We want a cordless robot that cleans the floor of above-ground pools, for a brand that sells only online. Their customers have flat-bottomed pools of up to 80 square metres and 2 m of water, and no one to install anything. They drop it in, fish it out with the hook on an ordinary 32 mm pool pole, empty it without tools and put it away. One charge has to last 90 minutes, and recharging should take no more than three hours. The safety papers are being written for 11.1 V, 22 W while cleaning and IP68 for the electrics, so stay with those.

It should hold 1.5 litres of leaves and grit and catch sand down to 0.2 mm. It must sink upright by itself. No child's finger may reach anything that a motor turns. The handle has to take 70 N, since people will lift it full of water. Sun and chlorine mustn't ruin it in a season. To ship as a small parcel it can be at most 370 mm long, 320 wide and 180 high, and 3.5 kg. It travels alone in its carton, so it must survive a 1 m drop in it. Returns eat this brand's margin, and most come from things that arrive broken or that the buyer put together wrongly.

Plan on 50,000 a year. It will sell at about 150 dollars, so it has to leave us for 45 or less. We have a toolroom, moulding presses, a paint line and assembly benches. Within an hour's drive there are firms for die casting, springs, turned parts, blow moulding, sheet metal, extrusion, rubber, foam, pressings, circuit boards and wire forms, and the usual catalogues cover motors, cells, seals and fasteners.

**Design reasoning**

**What the pool and the parcel ask**

The robot has three load cases. Under 2 m of water the sealed parts see 20 kPa. On the way out the handle carries 70 N. In the carton, corners and wheels take the knocks. Mass matters twice: 3.5 kg is the parcel limit, and anything dry inside must be outweighed before the robot sinks. The 45 dollars limit the number of motors, shaft seals and drives.

**Moving without driven wheels**

A pump is needed anyway to lift the dirt. Driven wheels would hold a straighter course, but they add a gearmotor, another sealed shaft and another motor switch. I let the pump's jet push the robot instead, on four free wheels 45 mm across. A frontal area of about 0.035 m² with a drag coefficient near 1 takes 1.6 N at 0.3 m/s. I estimate that one pump moves 63 L/min and that its jet pushes with 1.8 N, so about 18 m/min; both are still to be tested.

To reverse, one pump with a turning nozzle would save a pump but put a driven joint in gritty water. Two pumps with an outlet each need only a passive flap per outlet. They run in turn, with a 3 s rest in which the open flap sinks shut. The outlets face up and outward, so the jet also presses the robot down.

Steering is by setting, not by a motor. The end wheels stand 1 mm higher than the side wheels, so the jet tips the robot onto the leading one. Its downward push acts behind the side wheels and counters this; the two moments have still to be compared. One end fork is straight and the other is skewed by 5°. With 138 mm from the side axles to the end wheel, the return arc has a radius of 138 / tan 5° = 1.6 m, and the lanes fan out. Both end forks leave the factory set, and the buyer can turn them through 15° each way from straight.

**Keeping the dry volume small**

The tub alone encloses about 3 litres. With the dome dry too, the hull would float at the mass limit. So the hull floods, and only a pod of about 0.9 litres is sealed. It holds motors, pack and boards, and hangs from the dome through the middle of the tub.

Six stainless plates of 80 × 36 × 3 mm, 0.39 kg in all, lie low in the tub, off centre to balance the pack. Two closed-cell foam floats sit high under the cap. The pair is meant to right the robot as it sinks.

At 2 m the water presses on the pod's opening with 0.012 m² × 20 kPa = 240 N. The lid is a 3 mm plate ribbed on both faces. Ten screws close it on a 3 mm silicone cord in a groove 2.3 mm deep, which squeezes the cord by 23%. Case and lid are flame-retardant PC-ABS because of the cells.

**The pumps**

A brushed 36 mm can motor with a slow 12 V winding serves the cost aim. A wet-rotor brushless motor would do without the shaft seal but needs a three-phase drive. Each 4 mm stainless shaft passes a double-lip seal and carries a 46 mm impeller directly, with 0.8 mm to its shroud. I estimate that impeller and seal take 0.039 N m at 3,200 rpm, against 0.04 rated. That is thin; if tests show more, the blades need less pitch. The motor's own bearings carry the impeller.

Shaft power is 0.039 N m × 335 rad/s = 13 W of about 21 W drawn, so 8 W leaves as heat through the pod's walls. Four vanes in each outlet passage leave slots of about 5 mm, which keep fingers from the impeller. From below, the filter bars the way while the top is on.

With the top off, the 16.6 mm between pod lid and deck would let a whole hand's fingers in to the impellers. A comb moulded to the dome closes this gap all round. Its 36 slots are 4.4 mm wide at most, and I estimate that 10 N on the tips of two teeth spreads the slot between them to 4.8 mm. The slots run up to the deck, so no air stays behind them. Together they leave about 24 cm², against 17 round an impeller's hub. The water passes them at 0.4 m/s, which I estimate costs 0.15 kPa.

**Dirt in, and kept in**

Two floor slots of 98 × 18 mm are staggered, one at each end on opposite sides. Together they sweep 196 mm. At 63 L/min the water enters at 0.3 m/s; full-width slots at both ends would halve that. A TPE scraper inboard of each slot hangs to 2.5 mm above the floor, so it disturbs dirt without braking a robot that has 1.8 N of push. Hinged flaps over the throats fall shut when the flow stops.

The water rises through a foam sheet and a 180 micron polyester mesh. The mesh is moulded into a polypropylene frame, so the buyer has no loose mesh to fit. A choked filter is lifted hard, by an estimated 36 N for each kPa. Sixteen ribs and two posts in the dome hold the frame down, and twelve feet hold the tray below it.

**Shell, latches and handle**

At 50,000 a year nearly every plastic piece is injection moulded, mostly with walls of 2 to 3 mm and draft along the pull. Tub, cap, grip and outlet flaps are ASA for the sun. The dome is clear polycarbonate, tough in a drop, and it shows whether the filter is in place. Forks and wheels are acetal and run in water without grease. Crossed webs in each wheel socket spread a knock on the wheel.

Two hand latches hold the dome to the tub, where screws would need a tool.

The lift is felt most where the handle's arch leaves the cap. Each side carries 35 N, 111.5 mm behind its last post: 3.9 N m. The ring is therefore glass-filled PBT, with a rib that runs from the cap into the first part of the free arch and is 10 to 12 mm deep there, but only about 8 at the last post, where the stress must still be worked out.

**Supply and leads**

Three 18650 cells give 11.1 V × 3.5 Ah = 39 Wh. Down to 10% charge that is 35 Wh, or 95 minutes at 22 W. A 1.8 A charger needs 1.9 hours plus the taper. All leads stay in the pod and end in keyed plugs on the controller. The motor leads are long enough to lay the lid beside the case while they are plugged in. Two contacts on the lid sense water and stop the pumps in air.

**Building and servicing it**

1. Seals, contacts and motors go into the lid; button, socket, pack and controller go into the case.
2. The leads are plugged, the lid is screwed down, and the impellers follow.
3. Duct, floats and the cap with its handle go on the dome, and the pod is hung beneath.
4. Wheels, scrapers, inlet flaps and ballast go into the tub, then the filters, the top and the latches.

The owner opens two latches, lifts off the top, and takes out frame and tray. The pod opens with ordinary screws.

**Check against the brief**

- Size: met by the bare robot; 334 × 287 × 159 mm over bumpers, latches and cap, against 370 × 320 × 180. A question for the brand: does the carton count? It would have 10 mm above and below.
- Mass: met by estimate, 3.0 kg of 3.5, without carton and charger.
- 11.1 V: met by three cells in series. 22 W: to be tested; I estimate 21 W, and 22 with a loaded filter.
- 90 minutes: to be tested. The margin is 5 minutes with new cells, and an aged pack will miss it. A question for the brand: must an aged pack last 90 minutes too? That would take 21700 cells of about 5 Ah, a larger pod and a stronger charger, none of which is in the model below.
- Recharge in three hours: to be tested, because of the taper and the wait until a warm pack has cooled to 45 °C.
- 80 m²: to be tested. 0.196 m × 18 m/min × 90 min sweeps 317 m², four times the floor, but the path is unguided.
- 2 m and IP68: to be tested; the shaft seals are the weak spot in sandy water.
- 1.5 litres: met; about 420 cm² clear by 47 mm high, less throats and ballast, leaves 1.8.
- 0.2 mm sand: to be tested. The mesh stops it at 0.18 mm, but two 2 mm weep holes, two air vents and the dome's joint, which has no gasket, let some water in past the filter.
- Emptying without tools: met.
- Wrong assembly by the buyer: to be tested. The pod's outline lets filters and top in only one way round; a frame laid upside down may need a key.
- Fingers: to be tested, with the top on and off. With the top on, slots of about 5 mm and the filter bar the way; with it off, the dome's comb does, whose slots of 4.4 mm open by 2 × 0.2 mm under 10 N and so stay below 5. The water contacts keep the pumps still as well. What the comb costs in flow has to be tested too.
- Sinking upright: to be tested, once the centres of mass and buoyancy are worked out.
- 70 N lift: to be tested through grip, ring, cap, dome and latches.
- Pole hook: about 40 mm is free under the grip; to be tried with common hooks.
- Sun and chlorine, and the 1 m drop: to be tested. Chlorine attacks acetal; if wheels, forks and inlet flaps age, they go to PBT. The carton isn't in the model yet; 10 mm of padding means at least 1000 / 10 = 100 g, for which pod screws and wheel sockets must be calculated.
- 45 dollars: not costed. Free wheels, brushed motors, passive flaps and moulded pieces serve it.

Other weak spots are mine too. The outlet flaps are barely heavier than water, so closing in 3 s needs proof. I estimate that the cells reach about 51 °C in 30 °C water. The only button is underneath, so the robot is stopped by lifting it out.

design.py (build123d, millimetres) builds the pieces and their assembly, and ends with product, the parts list, where each made piece names the folder of its shop programs. Its other words: bodies: what moves as one, the first standing still; joins: how the copies of a body hold; joints: a tree, each at 0 in the pose drawn; after: joints that move first; holds_by: the pair that keeps a setting, or hand, or load; stops: copies that meet at the end of a range; followers: pushed along until they touch; rolls: how it runs on the floor; cables: drawn only; order: each copy with the way it comes from, and how far; show: about six seconds of the product at work; comes_out: pulls right out; along: threaded on before the wire is fixed; limbs: a latch, tab or flap that bends as part of its piece; yearly: how many are made in a year; spec: the ratings, loads, sizes and flows of such a product; turn: leaves its place by turning; drives: what moves each axis. Part 1 of 3:

FILE: design.py
"""Cordless jet-driven pool-floor robot. It travels along y; the low end of the handle ring is at -y."""

import math
from functools import cache

from build123d import *


WALL = 2.4
PILOT, CLEAR, BOSS = 2.3, 3.3, 6.4  # for 2.9 thread-forming screws
BIG_PILOT, BIG_CLEAR, BIG_BOSS = 2.8, 3.9, 7.6  # for 3.5 thread-forming screws

# Tub. A bowl is two rows of (z, half width, half length, half width over the side flats).
BASE, RIM, TONGUE_TOP = 15.5, 65.5, 69.5
FULL = 2.1  # fullness of the plan; 2 is an ellipse
FLOOR, SEAT = BASE + WALL, 65.0  # the filter tray lies on SEAT
CEILING = SEAT - WALL
TUB_OUT = ((BASE, 136.5, 161.0, 125.0), (RIM, 144.0, 164.3, 134.0))
TUB_IN = ((FLOOR, 133.9, 158.1, 122.9), (SEAT, 139.6, 159.9, 129.9))
TRAY_BED = ((SEAT, 140.9, 161.2, 131.2), (TONGUE_TOP + 1, 141.0, 161.3, 131.3))  # it leaves a ledge all round, which shuts the way past the tray
TONGUE = ((SEAT, 142.1, 162.4, 132.5), (TONGUE_TOP, 141.9, 162.2, 132.3))
BUMPER_REACH, BUMPER_R, BUMPER_LEAN = 167.4, 121.0, 5.3
BUMPER_HALF, BUMPER_Z = 57.0, (35.5, 57.8)
BUMPER_GROOVES, GROOVE_HALF = (45.5, 48.5, 51.5, 54.5), 26
PANEL_EDGE = ((114, 13), (103, 28), (94, 40), (86, 50), (79, 57), (68, 60))  # x, z of the sunk end panels
PANEL_DEPTH, FOOT_EDGE = 1.0, 1.1
NOTCH_HALF, NOTCH_Y, NOTCH_R = 27.7, 114.0, 135.0
NOTCH_STEPS = ((163.3, BUMPER_Z[1] - WALL), (161.0, SEAT))  # reach and top of the room behind the bumper
WELL_X, WELL_R, WELL_FLAT = 93.5, 29.5, 70.0
VENT_W, VENT_DEPTH = 2.0, 1.2  # a groove under the tray lets each wheel housing's air into the debris room, ahead of the filter
MOUTH_X, MOUTH_Y = (-98.0, 0.0), (-106.5, -88.5)
THROAT_TOP, THROAT_DRAFT, THROAT_WALL = 42.0, 4.0, 2.2
SCRAPER_X, SCRAPER_Y, SCRAPER_L, SCRAPER_W, SCRAPER_T = -50.0, -82.0, 100.0, 10.0, 2.0
SCRAPER_STUDS, FINGERS, BLADE_H = (-40, 0, 40), 9, 13.0
BALLAST_AT = ((66.0, -82.0), (-44.0, 92.0))  # two stacks on the floor sink the robot; they lie off centre to balance the pack
BALLAST_SIZE, BALLAST_PITCH, BALLAST_PLATES = (80.0, 36.0, 3.0), 56.0, 3
BALLAST_TOP, BALLAST_R, BALLAST_HOLE = FLOOR + BALLAST_PLATES * BALLAST_SIZE[2], 6.0, 8.2
TRAY_RIBS = (32, 50, 68)  # degrees round the wall

# Wheels
WHEEL_R, TREAD_W, DRUM_R, DRUM_W, HUB_R, HUB_W = 22.5, 2.6, 18.0, 20.6, 5.0, 29.8
AXLE_D, AXLE_L, AXLE_HEAD, AXLE_KNURL = 4.0, 36.6, 7.0, (-3.0, -0.4)
AXLE_BORE = AXLE_D - 0.08
AXLE_PROFILE = ((0, -AXLE_L), (AXLE_D / 2 - 0.4, -AXLE_L), (AXLE_D / 2, 0.8 - AXLE_L), (AXLE_D / 2, 0), (AXLE_HEAD / 2, 0), (AXLE_HEAD / 2, 0.8), (AXLE_HEAD / 2 - 0.9, 1.3), (0, 1.3))
END_Y, SIDE_X = 138.0, 95.0
SOCKETS = ((0, -END_Y), (0, END_Y), (-SIDE_X, 0), (SIDE_X, 0))
# Steering. The end wheels stand higher than the side wheels, so the robot rocks: the jet tips it onto the leading end wheel, and the trailing
# one lifts. Each way is then steered by its own fork: straight ahead and back on an arc, as delivered, so that the lanes fan out
ROCK, REAR_SKEW = 1.0, 5.0
FORK_LIFTS, FORK_TURNS = (ROCK, ROCK, 0, 0), (0, 180 + REAR_SKEW, 180, 0)
SOCKET_TOP, SOCKET_D, STEM_D = 75.0, 30.0, 10.0
FORK_IN, FORK_OUT, FORK_LONG, FORK_PLATE = 15.3, 18.3, 14.5, (54.5, 57.5)
PEG_D, PEG_R, SKEW = 4.0, 12.0, 15.0
FORK_CORD, FORK_WASHER_T = 1.5, 1.2
THRUST_TOP, BOSS_TOP = CEILING - ROCK, SOCKET_TOP - ROCK  # of a side fork's bearing
STEM_TOP = BOSS_TOP + 0.8 * FORK_CORD  # the washer squeezes an O-ring by a fifth, and its friction keeps the skew that is set by hand

# Inlet flaps, hinged on the outboard lip of their throats, so that they turn the debris into the tub
INLET_PIVOT, INLET_HALF, INLET_REACH, INLET_T, INLET_PIN = (-109.3, THROAT_TOP + 1.5), 48.5, 21.0, 1.6, 3.0
INLET_X = sum(MOUTH_X) / 2
INLET_OPEN, INLET_GRIP = 70, 0.6
INLET_EARS, INLET_EAR_W, COLLAR_D, COLLAR_W = (-43.0, 12.0), 3.4, 5.0, 1.8  # from the flap's middle, clear of the wheel housing
SNAP_PLAY, SNAP_GRIP = 0.2, 0.3  # a snap bearing's bore is so much wider than its pin, and its mouth so much narrower

# Latches
LATCH_PIVOT, LATCH_PIN, LATCH_OPEN = (138.3, 58.5), 3.0, 90
LATCH_FACE, LATCH_HALF, LATCH_Z, LATCH_WALL = 143.5, 53.0, (54.0, 92.0), 2.2
KNUCKLE_Y, KNUCKLE_W, LUG_W = 37.0, 6.0, 3.0
LATCH_GROOVES, LATCH_GROOVE_HALF = (59.5, 65.0, 70.5), 37.0
SHELF_Z, SHELF_X, SHELF_HALF, BEAD, BEAD_X = 76.0, 139.2, 23.0, 1.4, 129.3  # the catch on the dome
TONGUE_HALF, TONGUE_T, TONGUE_LIFT = 9.0, 1.2, 5

# Dome and cap. A row is (z, half width, half length, fullness); fullness 2 is an ellipse.
DOME = ((RIM, 144.8, 165.1, FULL), (73, 144.6, 164.8, FULL), (81, 143.4, 162.6, 2.08), (89, 140.8, 158.2, 2.08), (95, 138, 152.2, 2.12), (100, 135, 144.2, 2.19),
        (105, 131.5, 134.4, 2.28), (110, 125.5, 122.6, 2.37), (114, 118, 110, 2.44), (118, 106, 92, 2.5), (122, 90, 68, 2.55))
BAND = ((RIM, 145.4, 165.7, 150.0), (72.0, 145.25, 165.5, 150.0))
DOME_SIDE = ((135.2, RIM), (134.7, 75.5), (118.0, 90.0), (110.0, 125))  # x, z: flat, slope and scoop
SHOULDER, SHOULDER_HALF = ((135.2, RIM), (134.2, 86.0), (112.0, 108.0), (106.0, 125)), (67.0, 46.0)  # behind the latch; its half length at the rim and on top
POCKET_X, POCKET_HALF = 126.5, (19.0, 27.0)
CAP_PLAN = (97.0, 139.5, 2.45)
GUTTER, DECK = 97.0, 110.0
FLOOD_HALF, FLOOD_GAP, FLOOD_HIGH = 25.0, 1.1, 2.2  # the room under the cap floods and empties under both ends of its skirt, apart from the suction room
WEEP_X, WEEP_D = 91.0, 2.0  # for the last of the water in the gutter
FLOAT_X, FLOAT_SIZE, FLOAT_PEGS, FLOAT_PEG = 55.0, (40.0, 92.0, 27.0), (-28.0, 28.0), (4.0, 8.0)  # two floats under the cap keep the robot upright as it sinks
PLATEAU = ((GUTTER - 3, 88.0, 128.0, 2.35), (DECK, 82.0, 116.0, 2.35))
SIDE_RIB = (DOME_SIDE[0][0], 47, 0)  # behind each end of a latch; it holds down both the filter frame and the tray
DOME_RIBS = ((38.3, 160.3, 79, 17), (81, 140.3, 55, 17), (114.5, 105.5, 40, 17), (*SIDE_RIB, 17))  # x, y at the rim, direction, reach
STOP_RIBS = ((56.5, 153.8, 69, 9), (126.5, 85, 29, 9), (*SIDE_RIB, 9))
FRAME_POST, FRAME_POST_W = (0, 104.0), 7.0  # under the deck, behind each end notch of the filter frame
COMB, COMB_SLOT = (11.8, 13.8), 4.4  # between deck and pod lid: its faces, measured from the tub's opening and clear of the lid's screw bosses, and its slots' greatest width
COMB_X, COMB_Y = tuple(range(-30, 31, 10)), tuple(52.7 - 10 * k for k in range(11))  # slots through the ends and through the sides; the rearmost side slots clear two cap screws
CAP_WALL = 2.6
CAP = ((96, 128, 153, 2.5), (102, 122, 140, 2.5), (107, 115, 128, 2.48), (113, 108.5, 121.2, 2.45), (120, 101, 115, 2.42), (127, 93.5, 108.3, 2.42), (135, 84.5, 99.5, 2.42),
       (142.5, 73.5, 89.5, 2.45), (148, 62.5, 78, 2.5), (152.5, 50, 63, 2.45), (156, 35, 45, 2.35), (158.1, 21, 27, 2.2), (159.2, 5, 6.5, 2))
CAP_POSTS = tuple((x, y) for x in (-68, 68) for y in (-52, 52))

# Outlet flaps. At a reversal both pumps rest for 3 s, in which the open flap sinks shut; the other pump's suction then holds it on its seat.
FLAP_HALF, FLAP_Y, FLAP_SEAT, FLAP_FOOT = 15.8, (-117.5, -78.0), 1.5, 114.1
FLAP_GROOVES, FLAP_GROOVE_HALF = (-90.0, -96.5, -102.5, -108.0), 10.3
WINDOW_HALF, WINDOW_Y = 13.0, (-113.5, -85.0)
FLAP_PIVOT, FLAP_PIN, FLAP_OPEN = (-72.5, 152.8), 2.4, 70
LUG_X, LUG_TOP, EAR_X = (9.3, 13.0), 156.6, (13.3, 15.8)
PIN_TIP, PIN_STEP, PIN_CONE, PIN_RAMP = 11.5, 0.6, 0.8, 30  # the ears spring apart by the step as their pins ride in
CAP_VENT = ((13.5, 15.5), (-76.0, -71.5))  # under each ear

# Handle. Stations from front to rear: foot of the inner edge, foot of the outer edge, crown, belly.
HANDLE = (((0, -104.5, 131.1), (0, -127.3, 108.2), 1.8, 1), ((30, -99.5, 132.8), (41, -120.5, 110.2), 1.9, 1), ((56.5, -78.5, 137.4), (70.5, -95.5, 118), 2.3, 1),
          ((71, -41, 142), (86.7, -53, 127.6), 2.8, 2), ((73.5, 0, 143.8), (92.4, 0, 131.5), 3.8, 3), ((72, 43, 148), (90.3, 55, 137.5), 4.6, 7),
          ((62.5, 85, 152.5), (79.7, 104, 143), 5.0, 9), ((41, 121.5, 153.8), (49.5, 144.5, 147), 4.8, 9), ((0, 134, 153), (0, 158, 148.5), 4.6, 9))
HANDLE_LIP, LINER_FROM, GRIP_FROM, END_LEAN = 2.4, 5.0, 6.95, 0.015
RING_NOTCH = (19.0, -121.3)
SADDLE = ((73.6, -6.0), (89.8, -6.0), (89.6, 30.0), (88.0, 53.0), (72.2, 42.7))  # where the arch leaves the cap
RING_POSTS = ((2.0, 118.0), (4.05, 129.5), (4.7, 132.0))  # station, z of the foot
LINER_POSTS, GRIP_POST, POST_DROP = (6.1, 6.65), 7.5, 3.0  # stations, and how far under the seam the posts end
GRIP_RIBS = (4.2, 12.5, 27.5)

# Filters
TRAY_TOP, MESH_Z, MESH_T, FRAME_TOP = 67.5, 73.5, 0.5, 76.5
FRAME_FACE, FRAME_STOP = MESH_Z + MESH_T, FRAME_TOP + 0.2  # the suction lifts the frame against the dome's ribs and posts at FRAME_STOP
FRAME_PLAN, FRAME_BORDER, FRAME_SKIRT = (134.0, 152.0, 123.5), 14.5, 1.8
FOAM_BEAD, FOAM_SQUEEZE = ((3.8, 4.6), (5.2, 6.0)), 0.3  # a bead on the tray presses the foam against the frame all round; its edges from the frame's rim and from the pod
FUNNEL, FUNNEL_FOOT, POD_BORDER = (0.6, 3.0), TRAY_TOP + 0.6, 9.0  # the frame's opening leads the pod in; measured from the tub's opening
TRAY_PLAY, SOCKET_PLAY, GUIDE_PLAY = 0.45, 0.8, 0.8
GUIDE_HALF, GUIDE_HIGH = 13.0, 7.0  # a guide on the tray stands in each notch of the frame
END_NOTCH, SIDE_NOTCH = (23.0, 22.5), (24.0, 18.0)  # radius round the socket, half width of the way out
NOTCHES = tuple(zip(SOCKETS, (END_NOTCH, END_NOTCH, SIDE_NOTCH, SIDE_NOTCH)))

# Pod
POD_CORNERS = ((-60, 60), (-60, -5), (-28.5, -55.5), (28.5, -55.5), (60, -5), (60, 60))  # of the opening in the tub
POD_R, POD_GAP, POD_WALL, POD_DRAFT = 13.0, 1.2, 3.0, 0.6
POD_BASE, FLANGE_Z, LID_Z = 16.0, 82.7, 88.0
POD_FLOOR, LID_TOP = POD_BASE + POD_WALL, LID_Z + POD_WALL
FLANGE, SEAL_GROOVE, SEAL_LINE, CORD = 12.5, 4.0, 0.3, 3.0
LID_SCREWS = tuple((s * x, y) for s in (-1, 1) for x, y in ((17, -63.5), (45, -44), (68, 2), (68, 46), (22, 68)))
HANGERS = tuple((s * x, y) for s in (-1, 1) for x, y in ((58.5, -23.5), (50, 68.4)))
APRON = (3.1, 4.7)  # under the flange; it lands on the filter frame all round and shuts the gap beside the pod
RIB_T, FLOOR_RIBS_X, FLOOR_RIBS_Y = 1.8, (-22.3, 24.5), (-24.0, 24.0)
LID_RIB_TOP, LID_RIB_FOOT, LID_BEAMS = 99.4, 80.0, (-40.0, -27.0, 27.0)  # against the water's pressure
KEEPERS = ((LID_BEAMS[-1], -34.0), (LID_BEAMS[-1], 34.0))  # slotted tabs that hold the motors' leads
BUTTON_D, BUTTON_FLANGE_D, BUTTON_Z, BUTTON_PITCH, BUTTON_BOARD = 33.0, 37.4, 26.5, 31.4, (38.0, 40.0)
MEMBRANE_T, BUTTON_FREE_D, BUTTON_DOTS = 1.6, 12.0, 12
BUTTON_KEY = (3.0, 22.0)  # width and reach of a tab on the flange, which lies between two lugs of the case
PIP = BUTTON_Z - POD_BASE - 5.25  # it ends 0.25 short of the 5 mm switch
PORT_X, PORT_Y, PORT_W, SOCKET_Y, PORT_SCREW_Y = 38.0, (-16.0, 32.5), 17.0, 12.5, 26.5
PORT_BORE, PORT_PANEL, PORT_COLLAR = 11.0, (25.0, 27.5), (5.6, POD_FLOOR - 1)
CONTACTS, CONTACT_D, CONTACT_L, CONTACT_Z = ((42.0, 30.0), (42.0, -2.0)), 3.0, 17.0, 100.0  # each on a pillar that drains, with a rib between them
CONTACT_PROFILE = ((0, -CONTACT_L), (CONTACT_D / 2 - 0.3, -CONTACT_L), (CONTACT_D / 2, 0.6 - CONTACT_L), (CONTACT_D / 2, 0), (2.6, 0), (2.6, 0.9), (2.2, 1.3), (0, 1.3))

# Pumps
PUMP_Y = 30.0
PUMPS = ((0, -PUMP_Y), (0, PUMP_Y))
MOTOR_Z, MOTOR_D, MOTOR_L, MOTOR_BOSS, MOTOR_PITCH, MOTOR_TAB = 81.0, 35.8, 50.0, (13.0, 4.5), 25.0, 11.8  # the 540 can's standard face
SHAFT_D, SHAFT_FLAT, SHAFT_TOP, IMPELLER_Z = 4.0, 1.5, 120.0, 109.0
HUB_TOP = SHAFT_TOP + 2.4
SHAFT_CONE, SHAFT_LEAD = 1.6, 20  # length and angle of the lead-in for the seal's lips
PLATE_SIZE, PLATE_T, PLATE_R, PLATE_HOLE = (44.0, 40.0), 2.0, 4.0, 3.6  # the motors' screws enter 3 mm, as far as they may
PLATE_HOLES = tuple((x, y) for x in (-17, 17) for y in (-15, 15))
PLATE_SCREWS = tuple((x, y + v) for _, v in PUMPS for x, y in PLATE_HOLES)
LIP_SEAL, LIP_SEAL_Z, RETAINER_D = (11.0, 6.0), 91.0, 12.0
IMPELLER_R, HUB_D, BLADES, BLADE_SWEEP, BLADE_FOOT = 23.0, 10.0, 3, 100.0, 4.0
BLADE_PITCH, BLADE_T = (15.0, 30.0), (0.8, 1.6)  # pitch at the leading and the trailing edge; thickness at the edges and between them
SHROUD_R, SHROUD_TOP, SPRUE_POST = 23.7, 125.0, (0, 56.4)
DUCT_R, DUCT_HALF, DUCT_TOP, DUCT_WALL = 28.4, 16.0, 144.5, 2.0
VANES, VANE_Y = (3.1, 9.3), (-80.0, -68.0)  # four vanes straighten each jet; their slots of 5 at most keep a child's finger from the impeller
DUCT_FLANGE = (34.0, 67.0)
DUCT_SCREWS = tuple((x, y) for x in (-29, 29) for y in (-62, 62))

# Pack and controller
PACK_X, PACK_Y, PACK_Z, PACK_T, PACK_L, CELL_PITCH = -38.0, 19.1, 21.0, 19.0, 70.0, 18.5
PACK_TOP = PACK_Z + PACK_T + 2 * CELL_PITCH
VOLTS, RUN_AMPS, STALL_AMPS = 11.1, 1.9, 9
PAD_SIZE = (14.0, 50.0, 3.0)  # one under the pack and one on its end, which takes up packs of 69 to 71
CLAMP_SCREWS, CLAMP_Z = ((-22.3, -7.0), (-22.3, 47.0)), 30.0
BOARD_Z, BOARD_T = 46.0, 1.6
BOARD_OUTLINE = ((20, -44), (30, -44), (54.5, -5), (54.5, 49), (49.5, 54), (20, 54))
BOARD_SCREWS = ((25.5, -38.0), (50.0, -1.0), (24.5, 49.5), (49.0, 49.0))
# JST plugs: pitch, body past the end pins, body behind and before the pins, header's height, mated height
JST = {"VH": (3.96, 1.95, (-4.8, 3.7), 10.9, 16.5), "XH": (2.5, 2.45, (-3.4, 2.35), 7.0, 9.8), "PH": (2.0, 1.95, (-2.8, 1.7), 6.0, 8.0)}
PIN_HOLES = {"VH": 1.7, "XH": 1.0, "PH": 0.75}
# Headers on the controller: pin 1, series, ways; the pins run toward +x.
HEADERS = {"pack": ((24.0, 15.5), "VH", 3), "front pump": ((24.0, -19.0), "VH", 2), "rear pump": ((24.0, -4.5), "VH", 2),
           "charger": ((47.5, 7.5), "XH", 2), "button": ((44.5, 41.5), "PH", 4), "water": ((23.5, 42.0), "PH", 2)}
LEAD_D = 1.6  # 0.75 mm2
BUTTON_PADS = tuple((11.0, y) for y in (-4.5, -1.5, 1.5, 4.5))


def oval(z, a, b, n):
    """A closed curve at height z: an ellipse, or a fuller one."""
    turns = [math.radians(15 * k + 7.5) for k in range(24)]
    reach = [(abs(math.cos(t)) ** n + abs(math.sin(t)) ** n) ** (-1 / n) for t in turns]
    points = [(a * r * math.cos(t), b * r * math.sin(t), z) for t, r in zip(turns, reach)]
    return Wire([Edge.make_spline(points, periodic=True, parameters=list(range(25)))])


def inset_rows(rows, wall):
    """The rows of the surface that lies one wall further in."""
    out = []
    for k, (z, a, b, n) in enumerate(rows):
        low, high = rows[max(k - 1, 0)], rows[min(k + 1, len(rows) - 1)]
        lean = [(low[i] - high[i]) / (high[0] - low[0]) for i in (1, 2)]
        drop = wall * math.sin(math.atan(sum(lean) / 2))
        out.append((z - drop, *(v + s * drop - wall * math.hypot(1, s) for v, s in zip((a, b), lean)), n))
    return out


def skin(rows):
    return Solid.make_loft([oval(*row) for row in rows], ruled=len(rows) == 2)


def across(points, y0, y1):
    """An (x, z) outline drawn out along y."""
    return Solid.extrude(Face(Wire.make_polygon([(x, y0, z) for x, z in points])), (0, y1 - y0, 0))


def along(points, x0, x1):
    """A (y, z) outline drawn out along x."""
    return Solid.extrude(Face(Wire.make_polygon([(x0, y, z) for y, z in points])), (x1 - x0, 0, 0))


def mirrored(points):
    return [*points, *((-x, v) for x, v in reversed(points) if x)]


def bowl(rows, inset=0.0, z0=None, z1=None):
    """An elliptic bowl with two flat sides, carried on to z0 and z1."""
    low, high = rows
    ends = [(z, *(u + (v - u) * (z - low[0]) / (high[0] - low[0]) - inset for u, v in zip(low[1:], high[1:]))) for z in (z0 or low[0], z1 or high[0])]
    (za, _, _, fa), (zb, _, _, fb) = ends
    lean = (fb - fa) / (zb - za)
    return skin([(*row[:3], FULL) for row in ends]) & across(mirrored([(fa - lean, za - 1), (fb + lean, zb + 1)]), -200, 200)


def prism(outline, z0, z1, draft=1.0):
    """A sketch in XY, stood from z0 to z1; it narrows on the way by the draft."""
    face = outline.faces()[0].moved(Location((0, 0, z0)))
    if face.normal_at().Z * (z1 - z0) < 0:
        face = -face
    return Solid.extrude_taper(face, (0, 0, z1 - z0), draft) if draft else Solid.extrude(face, (0, 0, z1 - z0))


def block(xs, ys, z0, z1, draft=0.0, r=0.0):
    with BuildSketch() as outline:
        with Locations((sum(xs) / 2, sum(ys) / 2)):
            size = abs(xs[1] - xs[0]), abs(ys[1] - ys[0])
            RectangleRounded(*size, r) if r else Rectangle(*size)
    return prism(outline.sketch, z0, z1, draft)


def post(at, d, z0, z1, draft=0.0):
    """A round post or hole, d across at z0; it narrows toward z1 by the draft."""
    plane = Plane((*at, z0), z_dir=(0, 0, math.copysign(1, z1 - z0)))
    high = abs(z1 - z0)
    return Solid.make_cone(d / 2, d / 2 - high * math.tan(math.radians(draft)), high, plane) if draft else Solid.make_cylinder(d / 2, high, plane)


def pilot(at, z0, z1, d=PILOT):
    """A screw's pilot hole from its mouth at z0, with a lead-in."""
    return post(at, d + 0.08, z0, z1, 0.55) + post(at, d + 0.8, z0, z0 + math.copysign(0.5, z1 - z0), 45)


def rod(start, end, d):
    way = Vector(end) - Vector(start)
    return Solid.make_cylinder(d / 2, way.length, Plane(start, z_dir=way))


def both(*shapes):
    """The shapes, and the same half a turn round."""
    return [*shapes, *(s.rotate(Axis.Z, 180) for s in shapes)]


def sides(*shapes):
    """The shapes, and their mirror images across the robot."""
    return [*shapes, *(s.mirror(Plane.YZ) for s in shapes)]


def pod_outline(grow=0.0):
    """The six-sided opening in the tub, grown or shrunk."""
    with BuildSketch() as outline:
        Polygon(*POD_CORNERS, align=None)
        fillet(outline.vertices(), POD_R)
        if grow:
            offset(amount=grow)
    return outline.sketch


def pod_lean(z):
    """How far the pod's drafted wall, and the sleeve round it, have moved out at that height."""
    return (z - POD_BASE) * math.tan(math.radians(POD_DRAFT))


def pod_body(grow, z0, z1):
    return prism(pod_outline(grow + pod_lean(z1)), z1, z0, POD_DRAFT)


# ---- Tub, wheels and what is fitted to them


def wheel_well(grow=0.0):
    with BuildSketch() as outline:
        with Locations((WELL_X, 0)):
            Circle(WELL_R + grow)
        with Locations((WELL_FLAT - grow, 0)):
            Rectangle(100, 100, align=(Align.MIN, Align.CENTER), mode=Mode.INTERSECT)
    return prism(outline.sketch, BASE - 1, CEILING + grow, 0.8)


def wheel_notch(grow=0.0):
    return block((-NOTCH_HALF - grow, NOTCH_HALF + grow), (-190, grow - NOTCH_Y), BASE - 1, CEILING + grow, 0.8, 3 + grow)


@cache
def end_well():
    """The end wheel's room: open to the outside below the bumper."""
    lower, upper = [post((0, NOTCH_R - reach), 2 * NOTCH_R, BASE - 2, top, 0.8) for reach, top in NOTCH_STEPS]
    return wheel_notch() & (lower + upper)


def end_face(edge, z):
    """All between an edge of (x, z) points, mirrored, and the level z, carried through the tub's front."""
    points = [Vector(x, -200, v) for x, v in mirrored(edge)]
    a, b = points[0], points[-1]
    rest = Wire.make_polygon([b, (b.X + 2, -200, z), (a.X - 2, -200, z), a], close=False)
    return Solid.extrude(Face(Wire([Edge.make_spline(points), *rest.edges()])), (0, 120, 0))


def throat(grow=0.0):
    return block((MOUTH_X[0] - grow, MOUTH_X[1] + grow), (MOUTH_Y[0] - grow, MOUTH_Y[1] + grow), BASE - 1, THROAT_TOP + (not grow), THROAT_DRAFT, 3 + grow)


def scraper_bed(grow, z1):
    half = SCRAPER_L / 2 + grow, SCRAPER_W / 2 + grow
    return block((SCRAPER_X - half[0], SCRAPER_X + half[0]), (SCRAPER_Y - half[1], SCRAPER_Y + half[1]), BASE, z1)


def bumper_face(inset):
    return post((0, BUMPER_R - BUMPER_REACH), 2 * (BUMPER_R - inset), 60, 30, BUMPER_LEAN)


def bumper():
    with BuildPart() as pad:
        with BuildSketch(Plane.XZ.offset(130)) as outline:
            with Locations((0, BUMPER_Z[1])):
                Ellipse(BUMPER_HALF, BUMPER_Z[1] - BUMPER_Z[0])
                Rectangle(200, 50, align=(Align.CENTER, Align.MIN), mode=Mode.SUBTRACT)
            fillet(outline.vertices(), 2.6)
        extrude(amount=60, dir=(0, -1, 0))
        add(bumper_face(0), mode=Mode.INTERSECT)
        fillet(pad.faces().sort_by(Axis.Y)[0].edges(), 1.1)
        add(bowl(TUB_OUT, 2), mode=Mode.SUBTRACT)
        with BuildSketch(Plane.XZ.offset(150)) as lines:
            with Locations(*[(0, z) for z in BUMPER_GROOVES]):
                SlotOverall(2 * GROOVE_HALF, 1.4)
        add([Solid.extrude(f, (0, -30, 0)) - bumper_face(0.6) for f in lines.sketch.faces()], mode=Mode.SUBTRACT)
    return pad.part


def latch_lugs():
    """Two lugs and the pin between them."""
    x, z = LATCH_PIVOT
    with BuildPart() as lugs:
        for y in (-1, 1):
            middle = KNUCKLE_Y + y * (KNUCKLE_W + LUG_W + 0.6) / 2
            with BuildSketch(Plane.XZ.offset(-middle)):
                Polygon((131.5, z - 2.98), (x, z - 2.6), (x + 1.5, z + 2.1), (133.9, RIM - 0.5), (132.5, RIM - 0.5), align=None)
                with Locations((x, z)):
                    Circle(2.6)
            extrude(amount=LUG_W / 2, both=True)
        add(rod((x, KNUCKLE_Y - KNUCKLE_W / 2 - 1, z), (x, KNUCKLE_Y + KNUCKLE_W / 2 + 1, z), LATCH_PIN))
    return lugs.part


def inlet_ears():
    """Snap bearings for the inlet flap's pin. Only the outboard jaw has a lip; the slit beside the cradle lets it spring."""
    (y, z), r = INLET_PIVOT, (INLET_PIN + SNAP_PLAY) / 2
    lip, foot = r - INLET_PIN + INLET_GRIP, FLOOR - 0.5 - z
    side = [(-3.6, foot), (-3.3, 3.1), (-2.1, 3.1), (lip, 1.7), (lip, 0), (-r, 0), (0.08 - r, -7), (-0.47, -7), (-0.4, 0), (r, 0), (r + 0.05, 1.5), (2, 2), (3, 2), (3.3, foot)]
    with BuildPart() as ears:
        for x in (INLET_X + u for u in INLET_EARS):
            add(along([(y + u, z + v) for u, v in side], x - 3, x + 3) & block((x - INLET_EAR_W / 2, x + INLET_EAR_W / 2), (y - 8, y + 8), FLOOR - 0.5, z + 4, 0.6))
            add(rod((x - 2, y, z), (x + 2, y, z), 2 * r), mode=Mode.SUBTRACT)
    return ears.part


def ballast_screws():
    return [(x + s * BALLAST_PITCH / 2, y) for x, y in BALLAST_AT for s in (-1, 1)]


def well_vents():
    """A hole in the top of a side and of an end housing, and its groove out over the wall."""
    half = VENT_W / 2
    vent = block((-half, half), (-half, half), SEAT + 0.5, CEILING - 0.5) + block((-half, 7), (-half, half), SEAT + 0.5, SEAT - VENT_DEPTH)
    return [vent.moved(Location((WELL_X, WELL_R - 3), 90)), vent.moved(Location((NOTCH_HALF - 3, -NOTCH_Y - 9)))]


def skew_stops():
    """Posts that flank each fork's peg: the end forks turn between them, the side forks are locked."""
    flank = math.degrees(2 * math.asin(PEG_D / 2 / PEG_R))
    forks = ((0, -END_Y, SKEW + flank, ROCK), (SIDE_X, 0, flank + 1, 0))
    return [post((x + s * PEG_R * math.sin(math.radians(turn)), y + PEG_R * math.cos(math.radians(turn))), PEG_D, CEILING + 0.5, THRUST_TOP + lift - 3, 0.6)
            for x, y, turn, lift in forks for s in (-1, 1)]


@cache
def tub_room(inset=0.0):
    """The debris room, before the housings stand in it."""
    return bowl(TUB_IN, inset, FLOOR + inset, TONGUE_TOP + 1)


def tub_outside(inset):
    """The bowl with its lower edge broken."""
    z, *sizes = TUB_OUT[0]
    foot = ((z, *(v - FOOT_EDGE for v in sizes)), (z + 12, *(v + 12 for v in sizes)))
    return bowl(TUB_OUT, inset, BASE - 4 * inset, RIM + inset) & bowl(foot, inset, BASE - 3, RIM + 2)


def make_tub():
    with BuildPart() as tub:
        add(tub_outside(0))
        panel = end_face(PANEL_EDGE, 10) - tub_outside(PANEL_DEPTH)
        add(both(panel), mode=Mode.SUBTRACT)
        add([bowl(TONGUE), *both(bumper())])
        add([tub_room(), bowl(TRAY_BED)], mode=Mode.SUBTRACT)
        # Housings, throats and ribs grow from the floor and run into the wall.
        inside = tub_room(-0.7)
        fittings = [wheel_well(WALL), wheel_notch(WALL), throat(THROAT_WALL), scraper_bed(2, FLOOR + SCRAPER_T)]
        add(both(*[f & inside for f in fittings]))
        add(prism(pod_outline(3.3), FLOOR - 0.5, SEAT, 0.6))
        for turn in TRAY_RIBS:
            x, y = TUB_IN[1][1] * math.cos(math.radians(turn)), TUB_IN[1][2] * math.sin(math.radians(turn))
            rib = block((-8, 4), (-1, 1), FLOOR - 0.5, SEAT, 0.55).rotate(Axis.Z, turn - 3).moved(Location((x, y))) & inside
            add(both(*sides(rib)))
        add(both(inlet_ears(), *sides(latch_lugs().mirror(Plane.XZ))))
        add([post(at, BIG_BOSS, FLOOR - 0.5, BALLAST_TOP - 0.2, 1) for at in ballast_screws()])
        for at, lift in zip(SOCKETS, FORK_LIFTS):
            add([post(at, SOCKET_D, SEAT - 0.5, SOCKET_TOP, 1) - post(at, SOCKET_D - 3.6, SOCKET_TOP, SEAT - 1, 1), post(at, STEM_D + 4.8, SEAT - 0.5, BOSS_TOP + lift, 1)])
            web = block((1 - SOCKET_D / 2, SOCKET_D / 2 - 1), (-0.8, 0.8), SEAT - 0.5, SOCKET_TOP - 2, 0.6)  # it spreads a knock on the wheel
            add([web.moved(Location(at, turn)) for turn in (45, 135)])
        add([pod_body(0, BASE - 1, SEAT + 1), *both(wheel_well(), end_well(), throat(), scraper_bed(0, BASE + SCRAPER_T))], mode=Mode.SUBTRACT)
        add(prism(pod_outline(pod_lean(SEAT) + 0.9), SEAT + 0.5, SEAT - 1.5, 30), mode=Mode.SUBTRACT)  # lead-in for the pod
        add(both(post((SIDE_X, 0), 16.5, CEILING + 0.5, THRUST_TOP, 1)))  # the side forks bear on these pads, the end forks on the ceiling
        add([post(at, STEM_D + 0.55, THRUST_TOP + lift - 0.5, SOCKET_TOP + 0.5, 0.6) for at, lift in zip(SOCKETS, FORK_LIFTS)], mode=Mode.SUBTRACT)
        add(both(*well_vents()), mode=Mode.SUBTRACT)
        add(both(*[post((SCRAPER_X + x, SCRAPER_Y), 3, BASE, FLOOR + 3) for x in SCRAPER_STUDS]), mode=Mode.SUBTRACT)
        add([pilot(at, BALLAST_TOP - 0.2, FLOOR - 0.8, BIG_PILOT) for at in ballast_screws()], mode=Mode.SUBTRACT)
        add(both(*skew_stops()))
    return tub.part


def make_wheel():
    """About z. A hollow drum with a narrow tread, on a water-lubricated bore."""
    half = [(AXLE_D / 2 + 0.15, 0), (AXLE_D / 2 + 0.3, HUB_W / 2 - 0.4), (AXLE_D / 2 + 0.7, HUB_W / 2), (HUB_R - 0.25, HUB_W / 2), (HUB_R, 1.1), (DRUM_R - 2.1, 1.1),
            (DRUM_R - 1.9, DRUM_W / 2), (DRUM_R - 0.15, DRUM_W / 2), (DRUM_R, TREAD_W / 2), (WHEEL_R - 0.4, TREAD_W / 2), (WHEEL_R, TREAD_W / 2 - 0.4)]
    with BuildPart() as wheel:
        with BuildSketch(Plane.XZ):
            Polygon(*half, *[(r, -z) for r, z in reversed(half[1:])], align=None)
        revolve(axis=Axis.Z)
        for way in (-1, 1):
            spoke = block((HUB_R - 0.8, DRUM_R - 1.2), (-0.7, 0.7), 0, way * 6, 1)
            add([spoke.rotate(Axis.Z, 60 * k) for k in range(6)])
    return wheel.part


def make_fork():
    """About its stem, at the height at which it stands in a side well."""
    low, high = FORK_PLATE
    with BuildPart() as fork:
        add(block((-FORK_OUT - 0.3, FORK_OUT + 0.3), (-FORK_LONG, FORK_LONG), low, high, 0, 2))
        with BuildSketch(Plane.YZ.offset(10)) as cheek:
            Polygon((-7.9, WHEEL_R - 1.2), (7.9, WHEEL_R - 1.2), (12.5, low + 0.5), (-12.5, low + 0.5), align=None)
            with Locations((0, WHEEL_R)):
                Circle(8)
        leg = extrude(cheek.sketch, 12, dir=(1, 0, 0), mode=Mode.PRIVATE) & across([(FORK_IN - 0.5, high), (FORK_IN + 0.25, 10), (FORK_OUT - 0.25, 10), (FORK_OUT + 0.4, high)], -20, 20)
        gusset = along([(-1.2, low + 0.5), (1.2, low + 0.5), (0.9, low - 10), (-0.9, low - 10)], 0, 20) & across([(7, low + 0.5), (FORK_IN + 0.5, low + 0.5), (FORK_IN + 0.5, low - 9)], -5, 5)
        add(sides(leg, gusset))
        add(post((0, 0), 15.5, high, THRUST_TOP, 1) - post((0, 0), 12.2, THRUST_TOP, high, 1))  # the thrust ring that carries the tub
        add([post((0, 0), STEM_D + 0.3, high, STEM_TOP, 0.6), post((0, PEG_R), PEG_D, high, THRUST_TOP - 0.6)])
        add([post((0, 0), 6, low, THRUST_TOP + 2, 1), pilot((0, 0), STEM_TOP, THRUST_TOP + 1, BIG_PILOT), rod((-20, 0, WHEEL_R), (20, 0, WHEEL_R), AXLE_BORE)], mode=Mode.SUBTRACT)
    return fork.part


def make_axle():
    """A headed pin, knurled under its head; the underside of the head is z = 0."""
    with BuildPart() as axle:
        with BuildSketch(Plane.XZ):
            Polygon(*AXLE_PROFILE, align=None)  # the knurl's crests stand 0.15 proud of the shank and bite into the fork; drawn plain
        revolve(axis=Axis.Z)
    return axle.part


def make_scraper():
    """The base lies on z = 0, the slit blade hangs below it, and three barbed studs pull through the floor."""
    with BuildPart() as scraper:
        add(block((-SCRAPER_L / 2, SCRAPER_L / 2), (-SCRAPER_W / 2, SCRAPER_W / 2), 0, SCRAPER_T))
        add(along([(-1, 0), (1, 0), (0.5, -BLADE_H), (-0.5, -BLADE_H)], 1 - SCRAPER_L / 2, SCRAPER_L / 2 - 1))
        with Locations((0, 0, -BLADE_H)):
            with GridLocations((SCRAPER_L - 2) / FINGERS, 1, FINGERS - 1, 1):
                Box(1, 4, 2 * BLADE_H - 5, mode=Mode.SUBTRACT)
        for x in SCRAPER_STUDS:
            add([post((x, 0), 3, SCRAPER_T, SCRAPER_T + WALL), post((x, 0), 4.4, SCRAPER_T + WALL, SCRAPER_T + WALL + 3.5, 20)])
    return scraper.part


def inlet_heel(drop):
    """The point of the flap that lies against the throat's outside, so far below the hinge, when the flap is wide open."""
    y, z = INLET_PIVOT
    wall = MOUTH_Y[0] - THROAT_WALL + (z - drop - BASE + 1) * math.tan(math.radians(THROAT_DRAFT))
    return tuple(Vector(wall - y, -drop).rotate(Axis.Z, -INLET_OPEN))[:2]


def make_inlet_flap():
    """About its hinge, which runs along x. A collar on each side of each ear keeps it in place, and their heels stop it on the throat."""
    under, gap = -INLET_PIN / 2, INLET_EAR_W / 2
    with BuildPart() as flap:
        add(block((-INLET_HALF, INLET_HALF), (0, INLET_REACH), under, under + INLET_T, 0, 1))
        add([block((x - gap, x + gap), (-1, 3.9), -3, 3) for x in INLET_EARS], mode=Mode.SUBTRACT)
        add(rod((-INLET_HALF, 0, 0), (INLET_HALF, 0, 0), INLET_PIN))
        with BuildSketch(Plane.YZ) as side:
            Polygon((0, 0), (-4.3, 0), (-4.2, -3), inlet_heel(4.4), inlet_heel(2.7), align=None)
            Circle(COLLAR_D / 2)
        for x in (u + s * (gap + COLLAR_W / 2) for u in INLET_EARS for s in (-1, 1)):
            drafted = [block((x - COLLAR_W / 2, x + COLLAR_W / 2), (-6, 6), 0, z, 0.6) for z in (-5, 5)]
            add([extrude(side.sketch, INLET_HALF, both=True, mode=Mode.PRIVATE) & half for half in drafted])
    return flap.part


def make_ballast():
    with BuildPart() as plate:
        with BuildSketch():
            RectangleRounded(*BALLAST_SIZE[:2], BALLAST_R)
            with GridLocations(BALLAST_PITCH, 1, 2, 1):
                Circle(BALLAST_HOLE / 2, mode=Mode.SUBTRACT)
        extrude(amount=BALLAST_SIZE[2])
    return plate.part


def latch_outline(x, inset):
    """The lever's outline in the plane at x."""
    low, high = LATCH_Z
    with BuildSketch() as outline:
        Polygon(*mirrored([(LATCH_HALF - inset, low + inset), (LATCH_HALF - inset, high - 7 - 0.41 * inset), (LATCH_HALF - 7 - 0.41 * inset, high - inset)]), align=None)
        fillet(outline.vertices(), 6 - inset)
    return Plane.YZ.offset(x) * outline.wire()


def latch_edge(proud, x0, past):
    """All behind the lever's rim, which steps round the dome's band."""
    low, high = LATCH_Z
    return across([(x0, low - past), (136 + proud, low - past), (136 + proud, 72.5), (135.2 + proud, 75), (134.3 + proud, high + 1), (134.3 + proud, high + past + 1), (x0, high + past + 1)], -80, 80)


def latch_openings():
    """The gap in the lower rim that clears the lugs, and the finger notch in the upper one."""
    (low, high), back, half = LATCH_Z, LATCH_FACE - LATCH_WALL, POCKET_HALF[1]
    with BuildSketch() as gap:
        Polygon((130, 5.6 - LATCH_HALF), (back, 6 - LATCH_HALF), (back, LATCH_HALF - 6), (130, LATCH_HALF - 5.6), align=None)
    with BuildSketch() as notch:
        Polygon((130, -half - 4), (back - 1.3, 4 - half), (back - 1.3, half - 4), (130, half + 4), align=None)
    return [prism(gap.sketch, low - 1, low + 4, 0), prism(notch.sketch, high - 4, high + 1, 0)]


def latch_relief():
    """Draft on the inside, under the tongue."""
    back = LATCH_FACE - LATCH_WALL
    return across([(back - 1, 30), (back + 0.55, 30), (back, SHELF_Z + BEAD), (back - 1, SHELF_Z + BEAD)], -TONGUE_HALF - 0.5, TONGUE_HALF + 0.5)

def make_latch():
    """The right-hand lever, where it stands."""
    (low, high), (x, z), back = LATCH_Z, LATCH_PIVOT, LATCH_FACE - LATCH_WALL
    with BuildPart() as latch:
        add(Solid.make_loft([latch_outline(133, 0), latch_outline(LATCH_FACE - 1.4, 0.25), latch_outline(LATCH_FACE, 1.6)], ruled=True))
        add(Solid.make_loft([latch_outline(132, LATCH_WALL - 0.2), latch_outline(back, LATCH_WALL + 0.1)], ruled=True), mode=Mode.SUBTRACT)
        add([latch_edge(0, 125, 1), *latch_openings(), latch_relief()], mode=Mode.SUBTRACT)
        add(along(mirrored([(24, high - 14.5), (30, high + 1)]), LATCH_FACE - 0.8, LATCH_FACE + 1), mode=Mode.SUBTRACT)
        with BuildSketch(Plane.YZ.offset(LATCH_FACE)):
            with Locations(*[(0, v) for v in LATCH_GROOVES]):
                SlotOverall(2 * LATCH_GROOVE_HALF, 1.6)
        extrude(amount=-0.6, mode=Mode.SUBTRACT)
        # Two stiff ledges hold the dome's shelf down; between them the tongue's barb snaps over the bead
        top, tip = SHELF_Z + BEAD, SHELF_X - 3.7
        for y0, y1 in ((1 - SHELF_HALF, -TONGUE_HALF - 2), (TONGUE_HALF + 2, SHELF_HALF - 1)):
            add(across([(back + 0.5, SHELF_Z + 0.18), (tip + 1, SHELF_Z + 0.26), (tip, SHELF_Z + 0.9), (tip, SHELF_Z + 2.1), (back + 0.5, SHELF_Z + 2.7)], y0, y1))
        barb = [(BEAD_X + 0.62, top + 0.1), (BEAD_X - 0.02, SHELF_Z + 0.05), (BEAD_X - 0.9, SHELF_Z + 0.05), (BEAD_X - 2.2, top + 0.1), (BEAD_X - 2.2, top + TONGUE_T + 0.1)]
        add(across([(back + 0.5, top + 0.1), *barb, (back + 0.5, top + TONGUE_T + 0.25)], -TONGUE_HALF, TONGUE_HALF))
        mouth = (LATCH_PIN - SNAP_GRIP) / 2
        for y in (-KNUCKLE_Y, KNUCKLE_Y):
            with BuildSketch(Plane.XZ.offset(-y)) as jaws:
                Polygon((back + 0.5, z - 3.5), (back + 0.5, z + 3.5), (x - 2.2, z + 3.3), (x - 2.2, z + 1.9), (x - 1.3, z + mouth), (x, z + mouth), (x, z - mouth), (x - 1.3, z - mouth), (x - 2.2, z - 1.9), (x - 2.2, z - 3.3), align=None)
                with Locations((x, z)):
                    Circle((LATCH_PIN + SNAP_PLAY) / 2, mode=Mode.SUBTRACT)
            with BuildSketch() as plan:
                with Locations((0, y)):
                    Polygon(*[(u, s * v) for s, u, v in ((1, x - 3, KNUCKLE_W / 2 - 0.1), (1, back + 1, KNUCKLE_W / 2 + 0.02), (-1, back + 1, KNUCKLE_W / 2 + 0.02), (-1, x - 3, KNUCKLE_W / 2 - 0.1))], align=None)
            add(extrude(jaws.sketch, KNUCKLE_W, both=True, mode=Mode.PRIVATE) & prism(plan.sketch, low, RIM, 0))
    return latch.part


# ---- Filters


def filter_plan(inset, off_pod):
    """The filter's outline round the wheel sockets and the pod."""
    a, b, flat = FRAME_PLAN
    with BuildSketch() as plan:
        add(Face(oval(0, a - inset, b - inset, FULL)))
        Rectangle(2 * (flat - inset), 400, mode=Mode.INTERSECT)
        for at, (r, half) in NOTCHES:
            with Locations(Location(at, math.degrees(math.atan2(at[1], at[0])))):
                Circle(r + inset, mode=Mode.SUBTRACT)
                Rectangle(50, 2 * (half + inset), align=(Align.MIN, Align.CENTER), mode=Mode.SUBTRACT)
        add(pod_outline(off_pod), mode=Mode.SUBTRACT)
    return plan.sketch


def funnel(grow):
    """The room that the pod passes through, carried on above and below the frame."""
    foot, mouth = FUNNEL
    lean = (mouth - foot) / (FRAME_TOP - FUNNEL_FOOT)
    return prism(pod_outline(mouth + grow + 2 * lean), FRAME_TOP + 2, TRAY_TOP - 2, math.degrees(math.atan(lean)))


def filter_body(inset, z0, z1):
    """The same outline as a drafted solid."""
    a, b, flat = FRAME_PLAN
    with BuildPart() as body:
        add(bowl(((TRAY_TOP, a, b, flat), (FRAME_TOP, a - 0.2, b - 0.2, flat - 0.2)), inset, z0, z1))
        for at, (r, half) in NOTCHES:
            way_out = block((0, 50), (-half - inset, half + inset), z1 + 1, z0 - 1, 1).moved(Location(at, math.degrees(math.atan2(at[1], at[0]))))
            add([post(at, 2 * (r + inset), z1 + 1, z0 - 1, 1), way_out], mode=Mode.SUBTRACT)
        add(funnel(inset), mode=Mode.SUBTRACT)
    return body.part


@cache
def filter_windows():
    with BuildSketch() as windows:
        add(filter_plan(FRAME_BORDER, POD_BORDER))
        Rectangle(5, 400, mode=Mode.SUBTRACT)
    return [f for f in windows.faces() if f.area > 500]


def funnel_relief():
    """The funnel stops short of the tray and floats on the foam, which presses it to the pod's apron."""
    return prism(pod_outline(FUNNEL[1] + FRAME_SKIRT), TRAY_TOP - 1, FUNNEL_FOOT, 0)


def make_filter_frame():
    """The face that is moulded onto the mesh is z = 0."""
    with BuildPart() as frame:
        with Locations((0, 0, -FRAME_FACE)):
            add(filter_body(0, TRAY_TOP, FRAME_TOP))
            add(filter_body(FRAME_SKIRT, TRAY_TOP - 1, FRAME_FACE), mode=Mode.SUBTRACT)
            add([prism(f, MESH_Z, FRAME_TOP + 1, 0) for f in filter_windows()], mode=Mode.SUBTRACT)
            add(funnel_relief(), mode=Mode.SUBTRACT)
    return frame.part


def filter_sheet(inset, off_pod, thickness):
    with BuildPart() as sheet:
        add(prism(filter_plan(inset, off_pod), 0, thickness, 0))
    return sheet.part


def make_filter_mesh():
    return filter_sheet(FRAME_SKIRT + 0.6, FUNNEL[1] + 2.4, MESH_T)


def make_filter_foam():
    return filter_sheet(FRAME_SKIRT - 0.3, FUNNEL[1] + 0.4, MESH_Z - TRAY_TOP)  # oversize, so that it stays in the frame


def frame_guide(at, r):
    """A curved, tapered wall on the inboard side of a wheel socket."""
    top = TRAY_TOP + GUIDE_HIGH
    wall = post((0, 0), 2 * (r - GUIDE_PLAY), TRAY_TOP, top, 8) - post((0, 0), 2 * (r - GUIDE_PLAY - WALL + 0.15), top, TRAY_TOP, 1)
    return (wall & block((-30, 0), (-GUIDE_HALF, GUIDE_HALF), TRAY_TOP, top, 1)).moved(Location(at, math.degrees(math.atan2(at[1], at[0]))))


def make_filter_tray():
    """A grid that carries the foam; a bar above each inlet turns the stream into the tub. It shrinks and swells as the tub does."""
    _, a, b, flat = TRAY_BED[0]
    with BuildSketch() as holes:
        add(filter_windows())
        with Locations(*[(s * INLET_X, s * sum(MOUTH_Y) / 2) for s in (-1, 1)]):
            Rectangle(2 * INLET_HALF + 4, 12, mode=Mode.SUBTRACT)
        with GridLocations(166, 1, 2, 1):
            Rectangle(4, 400, mode=Mode.SUBTRACT)
        with GridLocations(90, 1, 2, 1):
            Rectangle(4, 400, mode=Mode.SUBTRACT)
    with BuildPart() as tray:
        with BuildSketch(Plane.XY.offset(SEAT)):
            add(Face(oval(0, a - TRAY_PLAY, b - TRAY_PLAY, FULL)))
            Rectangle(2 * (flat - TRAY_PLAY), 400, mode=Mode.INTERSECT)
            with Locations(*SOCKETS):
                Circle(SOCKET_D / 2 + SOCKET_PLAY, mode=Mode.SUBTRACT)
            add([f for f in holes.faces() if f.area > 120], mode=Mode.SUBTRACT)
        extrude(amount=TRAY_TOP - SEAT)
        add(prism(pod_outline(2), TRAY_TOP, SEAT, 25), mode=Mode.SUBTRACT)
        outer, inner = (filter_plan(*edge) for edge in FOAM_BEAD)
        add(prism(outer, TRAY_TOP, TRAY_TOP + FOAM_SQUEEZE * (MESH_Z - TRAY_TOP), 0) - [prism(f, SEAT, MESH_Z, 0) for f in inner.faces()])
        add([frame_guide(at, r) for at, (r, _) in NOTCHES])
    return tray.part


# ---- Dome, cap, handle and outlet flaps


def dome_sides(profile, inset):
    """What a side profile of flat, slope and scoop leaves of the dome."""
    (x0, z0), (x1, z1), (x2, z2), (x3, z3) = [(x - inset, z - inset * (0.5, 0.8)[k - 1] if 0 < k < 3 else z) for k, (x, z) in enumerate(profile)]
    with BuildSketch() as section:
        Polygon(*mirrored([(x0 + (x0 - x1) * 10 / (z1 - z0), z0 - 10), (x1, z1), (x2, z2), (x3, z3)]), align=None)
        fillet(section.vertices().filter_by(lambda v: abs(v.Y - z1) < 0.1), 3.5 - inset)
        fillet(section.vertices().filter_by(lambda v: abs(v.Y - z2) < 0.1), 6 + inset)
    return Solid.extrude(Plane.XZ.offset(200) * section.faces()[0], (0, 400, 0))


def dome_bounds(inset):
    """The scooped sides, with the shoulders that stand on them."""
    low, high = SHOULDER_HALF
    ends = along(mirrored([(low - 1.2 * inset, RIM + 5), (high - 1.2 * inset, 110)]), -150, 150)
    return dome_sides(DOME_SIDE, inset) + (dome_sides(SHOULDER, inset) & ends)


def finger_pocket(grow):
    near, far = POCKET_HALF
    with BuildSketch() as outline:
        Polygon((POCKET_X - grow, -near - grow / 2), (POCKET_X + 12, -far - 4 - grow * 1.5), (POCKET_X + 12, far + 4 + grow * 1.5), (POCKET_X - grow, near + grow / 2), align=None)
    return prism(outline.sketch, 97, SHELF_Z - grow, 0.8)


def cap_plan(grow, z0, z1, lean):
    """The cap's outline as a solid; it widens by lean from z0 to z1."""
    a, b, n = CAP_PLAN
    return skin([(z0, a + grow, b + grow, n), (z1, a + grow + lean, b + grow + lean, n)])


@cache
def dome_body(inset=0.0):
    """The dome as a solid; with an inset, the room under it."""
    rows = inset_rows(DOME, inset)
    if inset:
        rows[0] = (RIM - 1, *rows[0][1:])
    with BuildPart() as body:
        add(skin(rows))
        if not inset:
            add(bowl(BAND))
        add(dome_bounds(inset), mode=Mode.INTERSECT)
        add(both(finger_pocket(inset)), mode=Mode.SUBTRACT)
        (z0, a0, b0, n), (z1, a1, b1, _) = PLATEAU
        plateau = skin([(z0 - inset, a0 - inset / 2, b0 - inset / 2, n), (z1 - inset, a1 - inset / 2, b1 - inset / 2, n)])
        add(cap_plan(0.1 + inset, GUTTER - inset, 130, 0.4) - plateau, mode=Mode.SUBTRACT)
    return body.part


def dome_rib(x, y, turn, reach, tall):
    """A rib square to the rim. A tall one holds the filter frame down, a short one the tray."""
    over = TONGUE_TOP + 0.5
    inner = [(-reach - 0.8, 112), (-reach, FRAME_STOP), (-10, FRAME_STOP), (-9, over)] if tall else [(-reach - 0.8, 112), (-reach, TRAY_TOP), (-6.2, TRAY_TOP), (-6, over)]
    rib = across([*inner, (3, over), (3, 112)], -2, 2)
    rib &= along(mirrored([(0.5, 60), (1.0, 113)]), -30, 10)
    return rib.rotate(Axis.Z, turn).moved(Location((x, y)))


def frame_post():
    """Two crossed ribs that hold the filter frame down where it turns away from the rim"""
    arm = block((-FRAME_POST_W / 2, FRAME_POST_W / 2), (-RIB_T / 2, RIB_T / 2), DECK - WALL + 0.5, FRAME_STOP, 0.6)
    return (arm + arm.rotate(Axis.Z, 90)).moved(Location(FRAME_POST))


def catch_shelf():
    """The shelf and bead that the latch's tongue snaps over."""
    with BuildPart() as shelf:
        add(block((133.4, SHELF_X), (-SHELF_HALF, SHELF_HALF), RIM, SHELF_Z, 0.8))
        add(across([(BEAD_X - 0.2, SHELF_Z - 0.5), (BEAD_X + 0.6, SHELF_Z + BEAD), (BEAD_X + 1.2, SHELF_Z + BEAD), (BEAD_X + 4.4, SHELF_Z - 0.5)], -TONGUE_HALF - 1, TONGUE_HALF + 1))
        add(shelf_pockets(), mode=Mode.SUBTRACT)
    return shelf.part


def shelf_pockets():
    return [block((135.3, SHELF_X + 2), ys, RIM - 1, SHELF_Z - WALL, 1) for ys in ((2 - SHELF_HALF, -1), (1, SHELF_HALF - 2))]


def shroud_bores():
    return [post(at, 2 * SHROUD_R + 0.4, DECK - WALL - 1, SHROUD_TOP + 1, 0.6) for at in PUMPS]


def side_vent():
    """Behind the cap's skirt: a flute in the gutter's wall, and a window into it from the top of the dome's room."""
    x = CAP_PLAN[0]
    return block((x - 1, x + 1.1), (-2.2, 2.2), 125, GUTTER + 1, 0.6), block((x + 0.5, x + 4), (-1.2, 1.2), GUTTER - 3, 116, 0.6)


def flood_way():
    """A strip along the end of the cap's skirt, from the gutter's floor up."""
    strip = cap_plan(FLOOD_GAP, GUTTER, DECK, 0.15) - cap_plan(-1, GUTTER - 1, DECK + 1, -0.2)
    return strip & block((-FLOOD_HALF, FLOOD_HALF), (-160, -100), DECK + 1, GUTTER - 1, 1)


def flood_notch():
    """Its way on, under the skirt."""
    return block((-FLOOD_HALF, FLOOD_HALF), (-170, -120), GUTTER - 1, GUTTER + FLOOD_HIGH, 3)


def vane_comb():
    """It holds the vanes' tips, so that a finger can't spread them"""
    y, half = sum(VANE_Y) / 2, VANES[-1] + 3
    slots = [block((x - 0.85, x + 0.85), VANE_Y, DECK + 3, DECK, 1) for x in VANES]
    return block((-half, half), (y - 0.9, y + 0.9), DECK - 0.5, DECK + 3, 1) - sides(*slots)


def finger_comb():
    """It closes the gap over the pod's lid all round, so that no finger reaches an impeller while the top is off"""
    (inner, outer), half, foot, root = COMB, COMB_SLOT / 2, LID_TOP + 0.4, DECK - WALL + 0.5
    with BuildPart() as comb:
        add(prism(pod_outline(outer), root, foot, 0.6) - prism(pod_outline(inner), foot, root, 0.6))
        add([block((x - half, x + half), (-90, 90), LID_TOP, DECK, 0.6) for x in COMB_X], mode=Mode.SUBTRACT)
        add([block((-90, 90), (y - half, y + half), LID_TOP, DECK, 0.6) for y in COMB_Y], mode=Mode.SUBTRACT)
    return comb.part


def make_dome():
    under = DECK - WALL
    with BuildPart() as dome:
        add(dome_body())
        add(both(catch_shelf()))
        add(dome_body(WALL), mode=Mode.SUBTRACT)
        ribs = [dome_rib(*rib, True) for rib in DOME_RIBS] + [dome_rib(*rib, False) for rib in STOP_RIBS]
        add(both(*sides(*[rib & dome_body(WALL / 2) for rib in ribs])))
        add([*(post(at, 2 * SHROUD_R + 4.4, DECK - 0.5, SHROUD_TOP, 0.6) for at in PUMPS), post(SPRUE_POST, 4.6, DECK - 0.5, SHROUD_TOP, 0.6)])
        add([post(at, BIG_BOSS + 0.4, under + 0.5, LID_TOP, 0.8) for at in HANGERS])
        add([post(at, BOSS, under + 0.5, DECK - 9, 1) for at in DUCT_SCREWS])
        add(both(frame_post()))
        add(finger_comb())
        add(both(vane_comb(), *[post((FLOAT_X, y), FLOAT_PEG[0], DECK - 0.5, DECK + FLOAT_PEG[1], 1) for y in FLOAT_PEGS]))
        pilots = [*(pilot(at, LID_TOP, under, BIG_PILOT + 0.1) for at in HANGERS), *(pilot(at, DECK, DECK - 9, PILOT + 0.05) for at in DUCT_SCREWS)]
        holes = [*(post(at, BIG_CLEAR, under - 1, DECK + 1) for at in CAP_POSTS), *both(post((WEEP_X, 0), WEEP_D, GUTTER - WALL - 0.5, GUTTER + 0.5))]
        add([*shroud_bores(), *pilots, *holes, *both(*side_vent(), flood_way())], mode=Mode.SUBTRACT)
    return dome.part


def make_float():
    """Closed-cell foam, pushed over two pegs of the deck and shut in by the cap"""
    (width, length, high), (peg, peg_high) = FLOAT_SIZE, FLOAT_PEG
    with BuildPart() as buoy:
        add(block((-width / 2, width / 2), (-length / 2, length / 2), 0, high, 2, 10))
        fillet(buoy.faces().sort_by(Axis.Z)[-1].edges(), 4)
        add([post((0, y), peg - 0.2, 0, peg_high + 1, 1) for y in FLOAT_PEGS], mode=Mode.SUBTRACT)
    return buoy.part


@cache
def cap_body(inset=0.0):
    return skin(inset_rows(CAP, inset))


def cap_height(x, y):
    """Height of the cap's outside above that spot."""
    return max(p.Z for p, _ in cap_body().find_intersection_points(Axis((x, y, 0), (0, 0, 1))))


def flap_plan():
    with BuildSketch() as outline:
        with Locations((0, sum(FLAP_Y) / 2)):
            Rectangle(2 * FLAP_HALF, FLAP_Y[1] - FLAP_Y[0])
        fillet(outline.vertices().group_by(Axis.Y)[0], 2.5)
    return prism(outline.sketch, 105, 155, 0)


def outlet_window():
    return block((-WINDOW_HALF, WINDOW_HALF), WINDOW_Y, 105, 155, 0, 2)
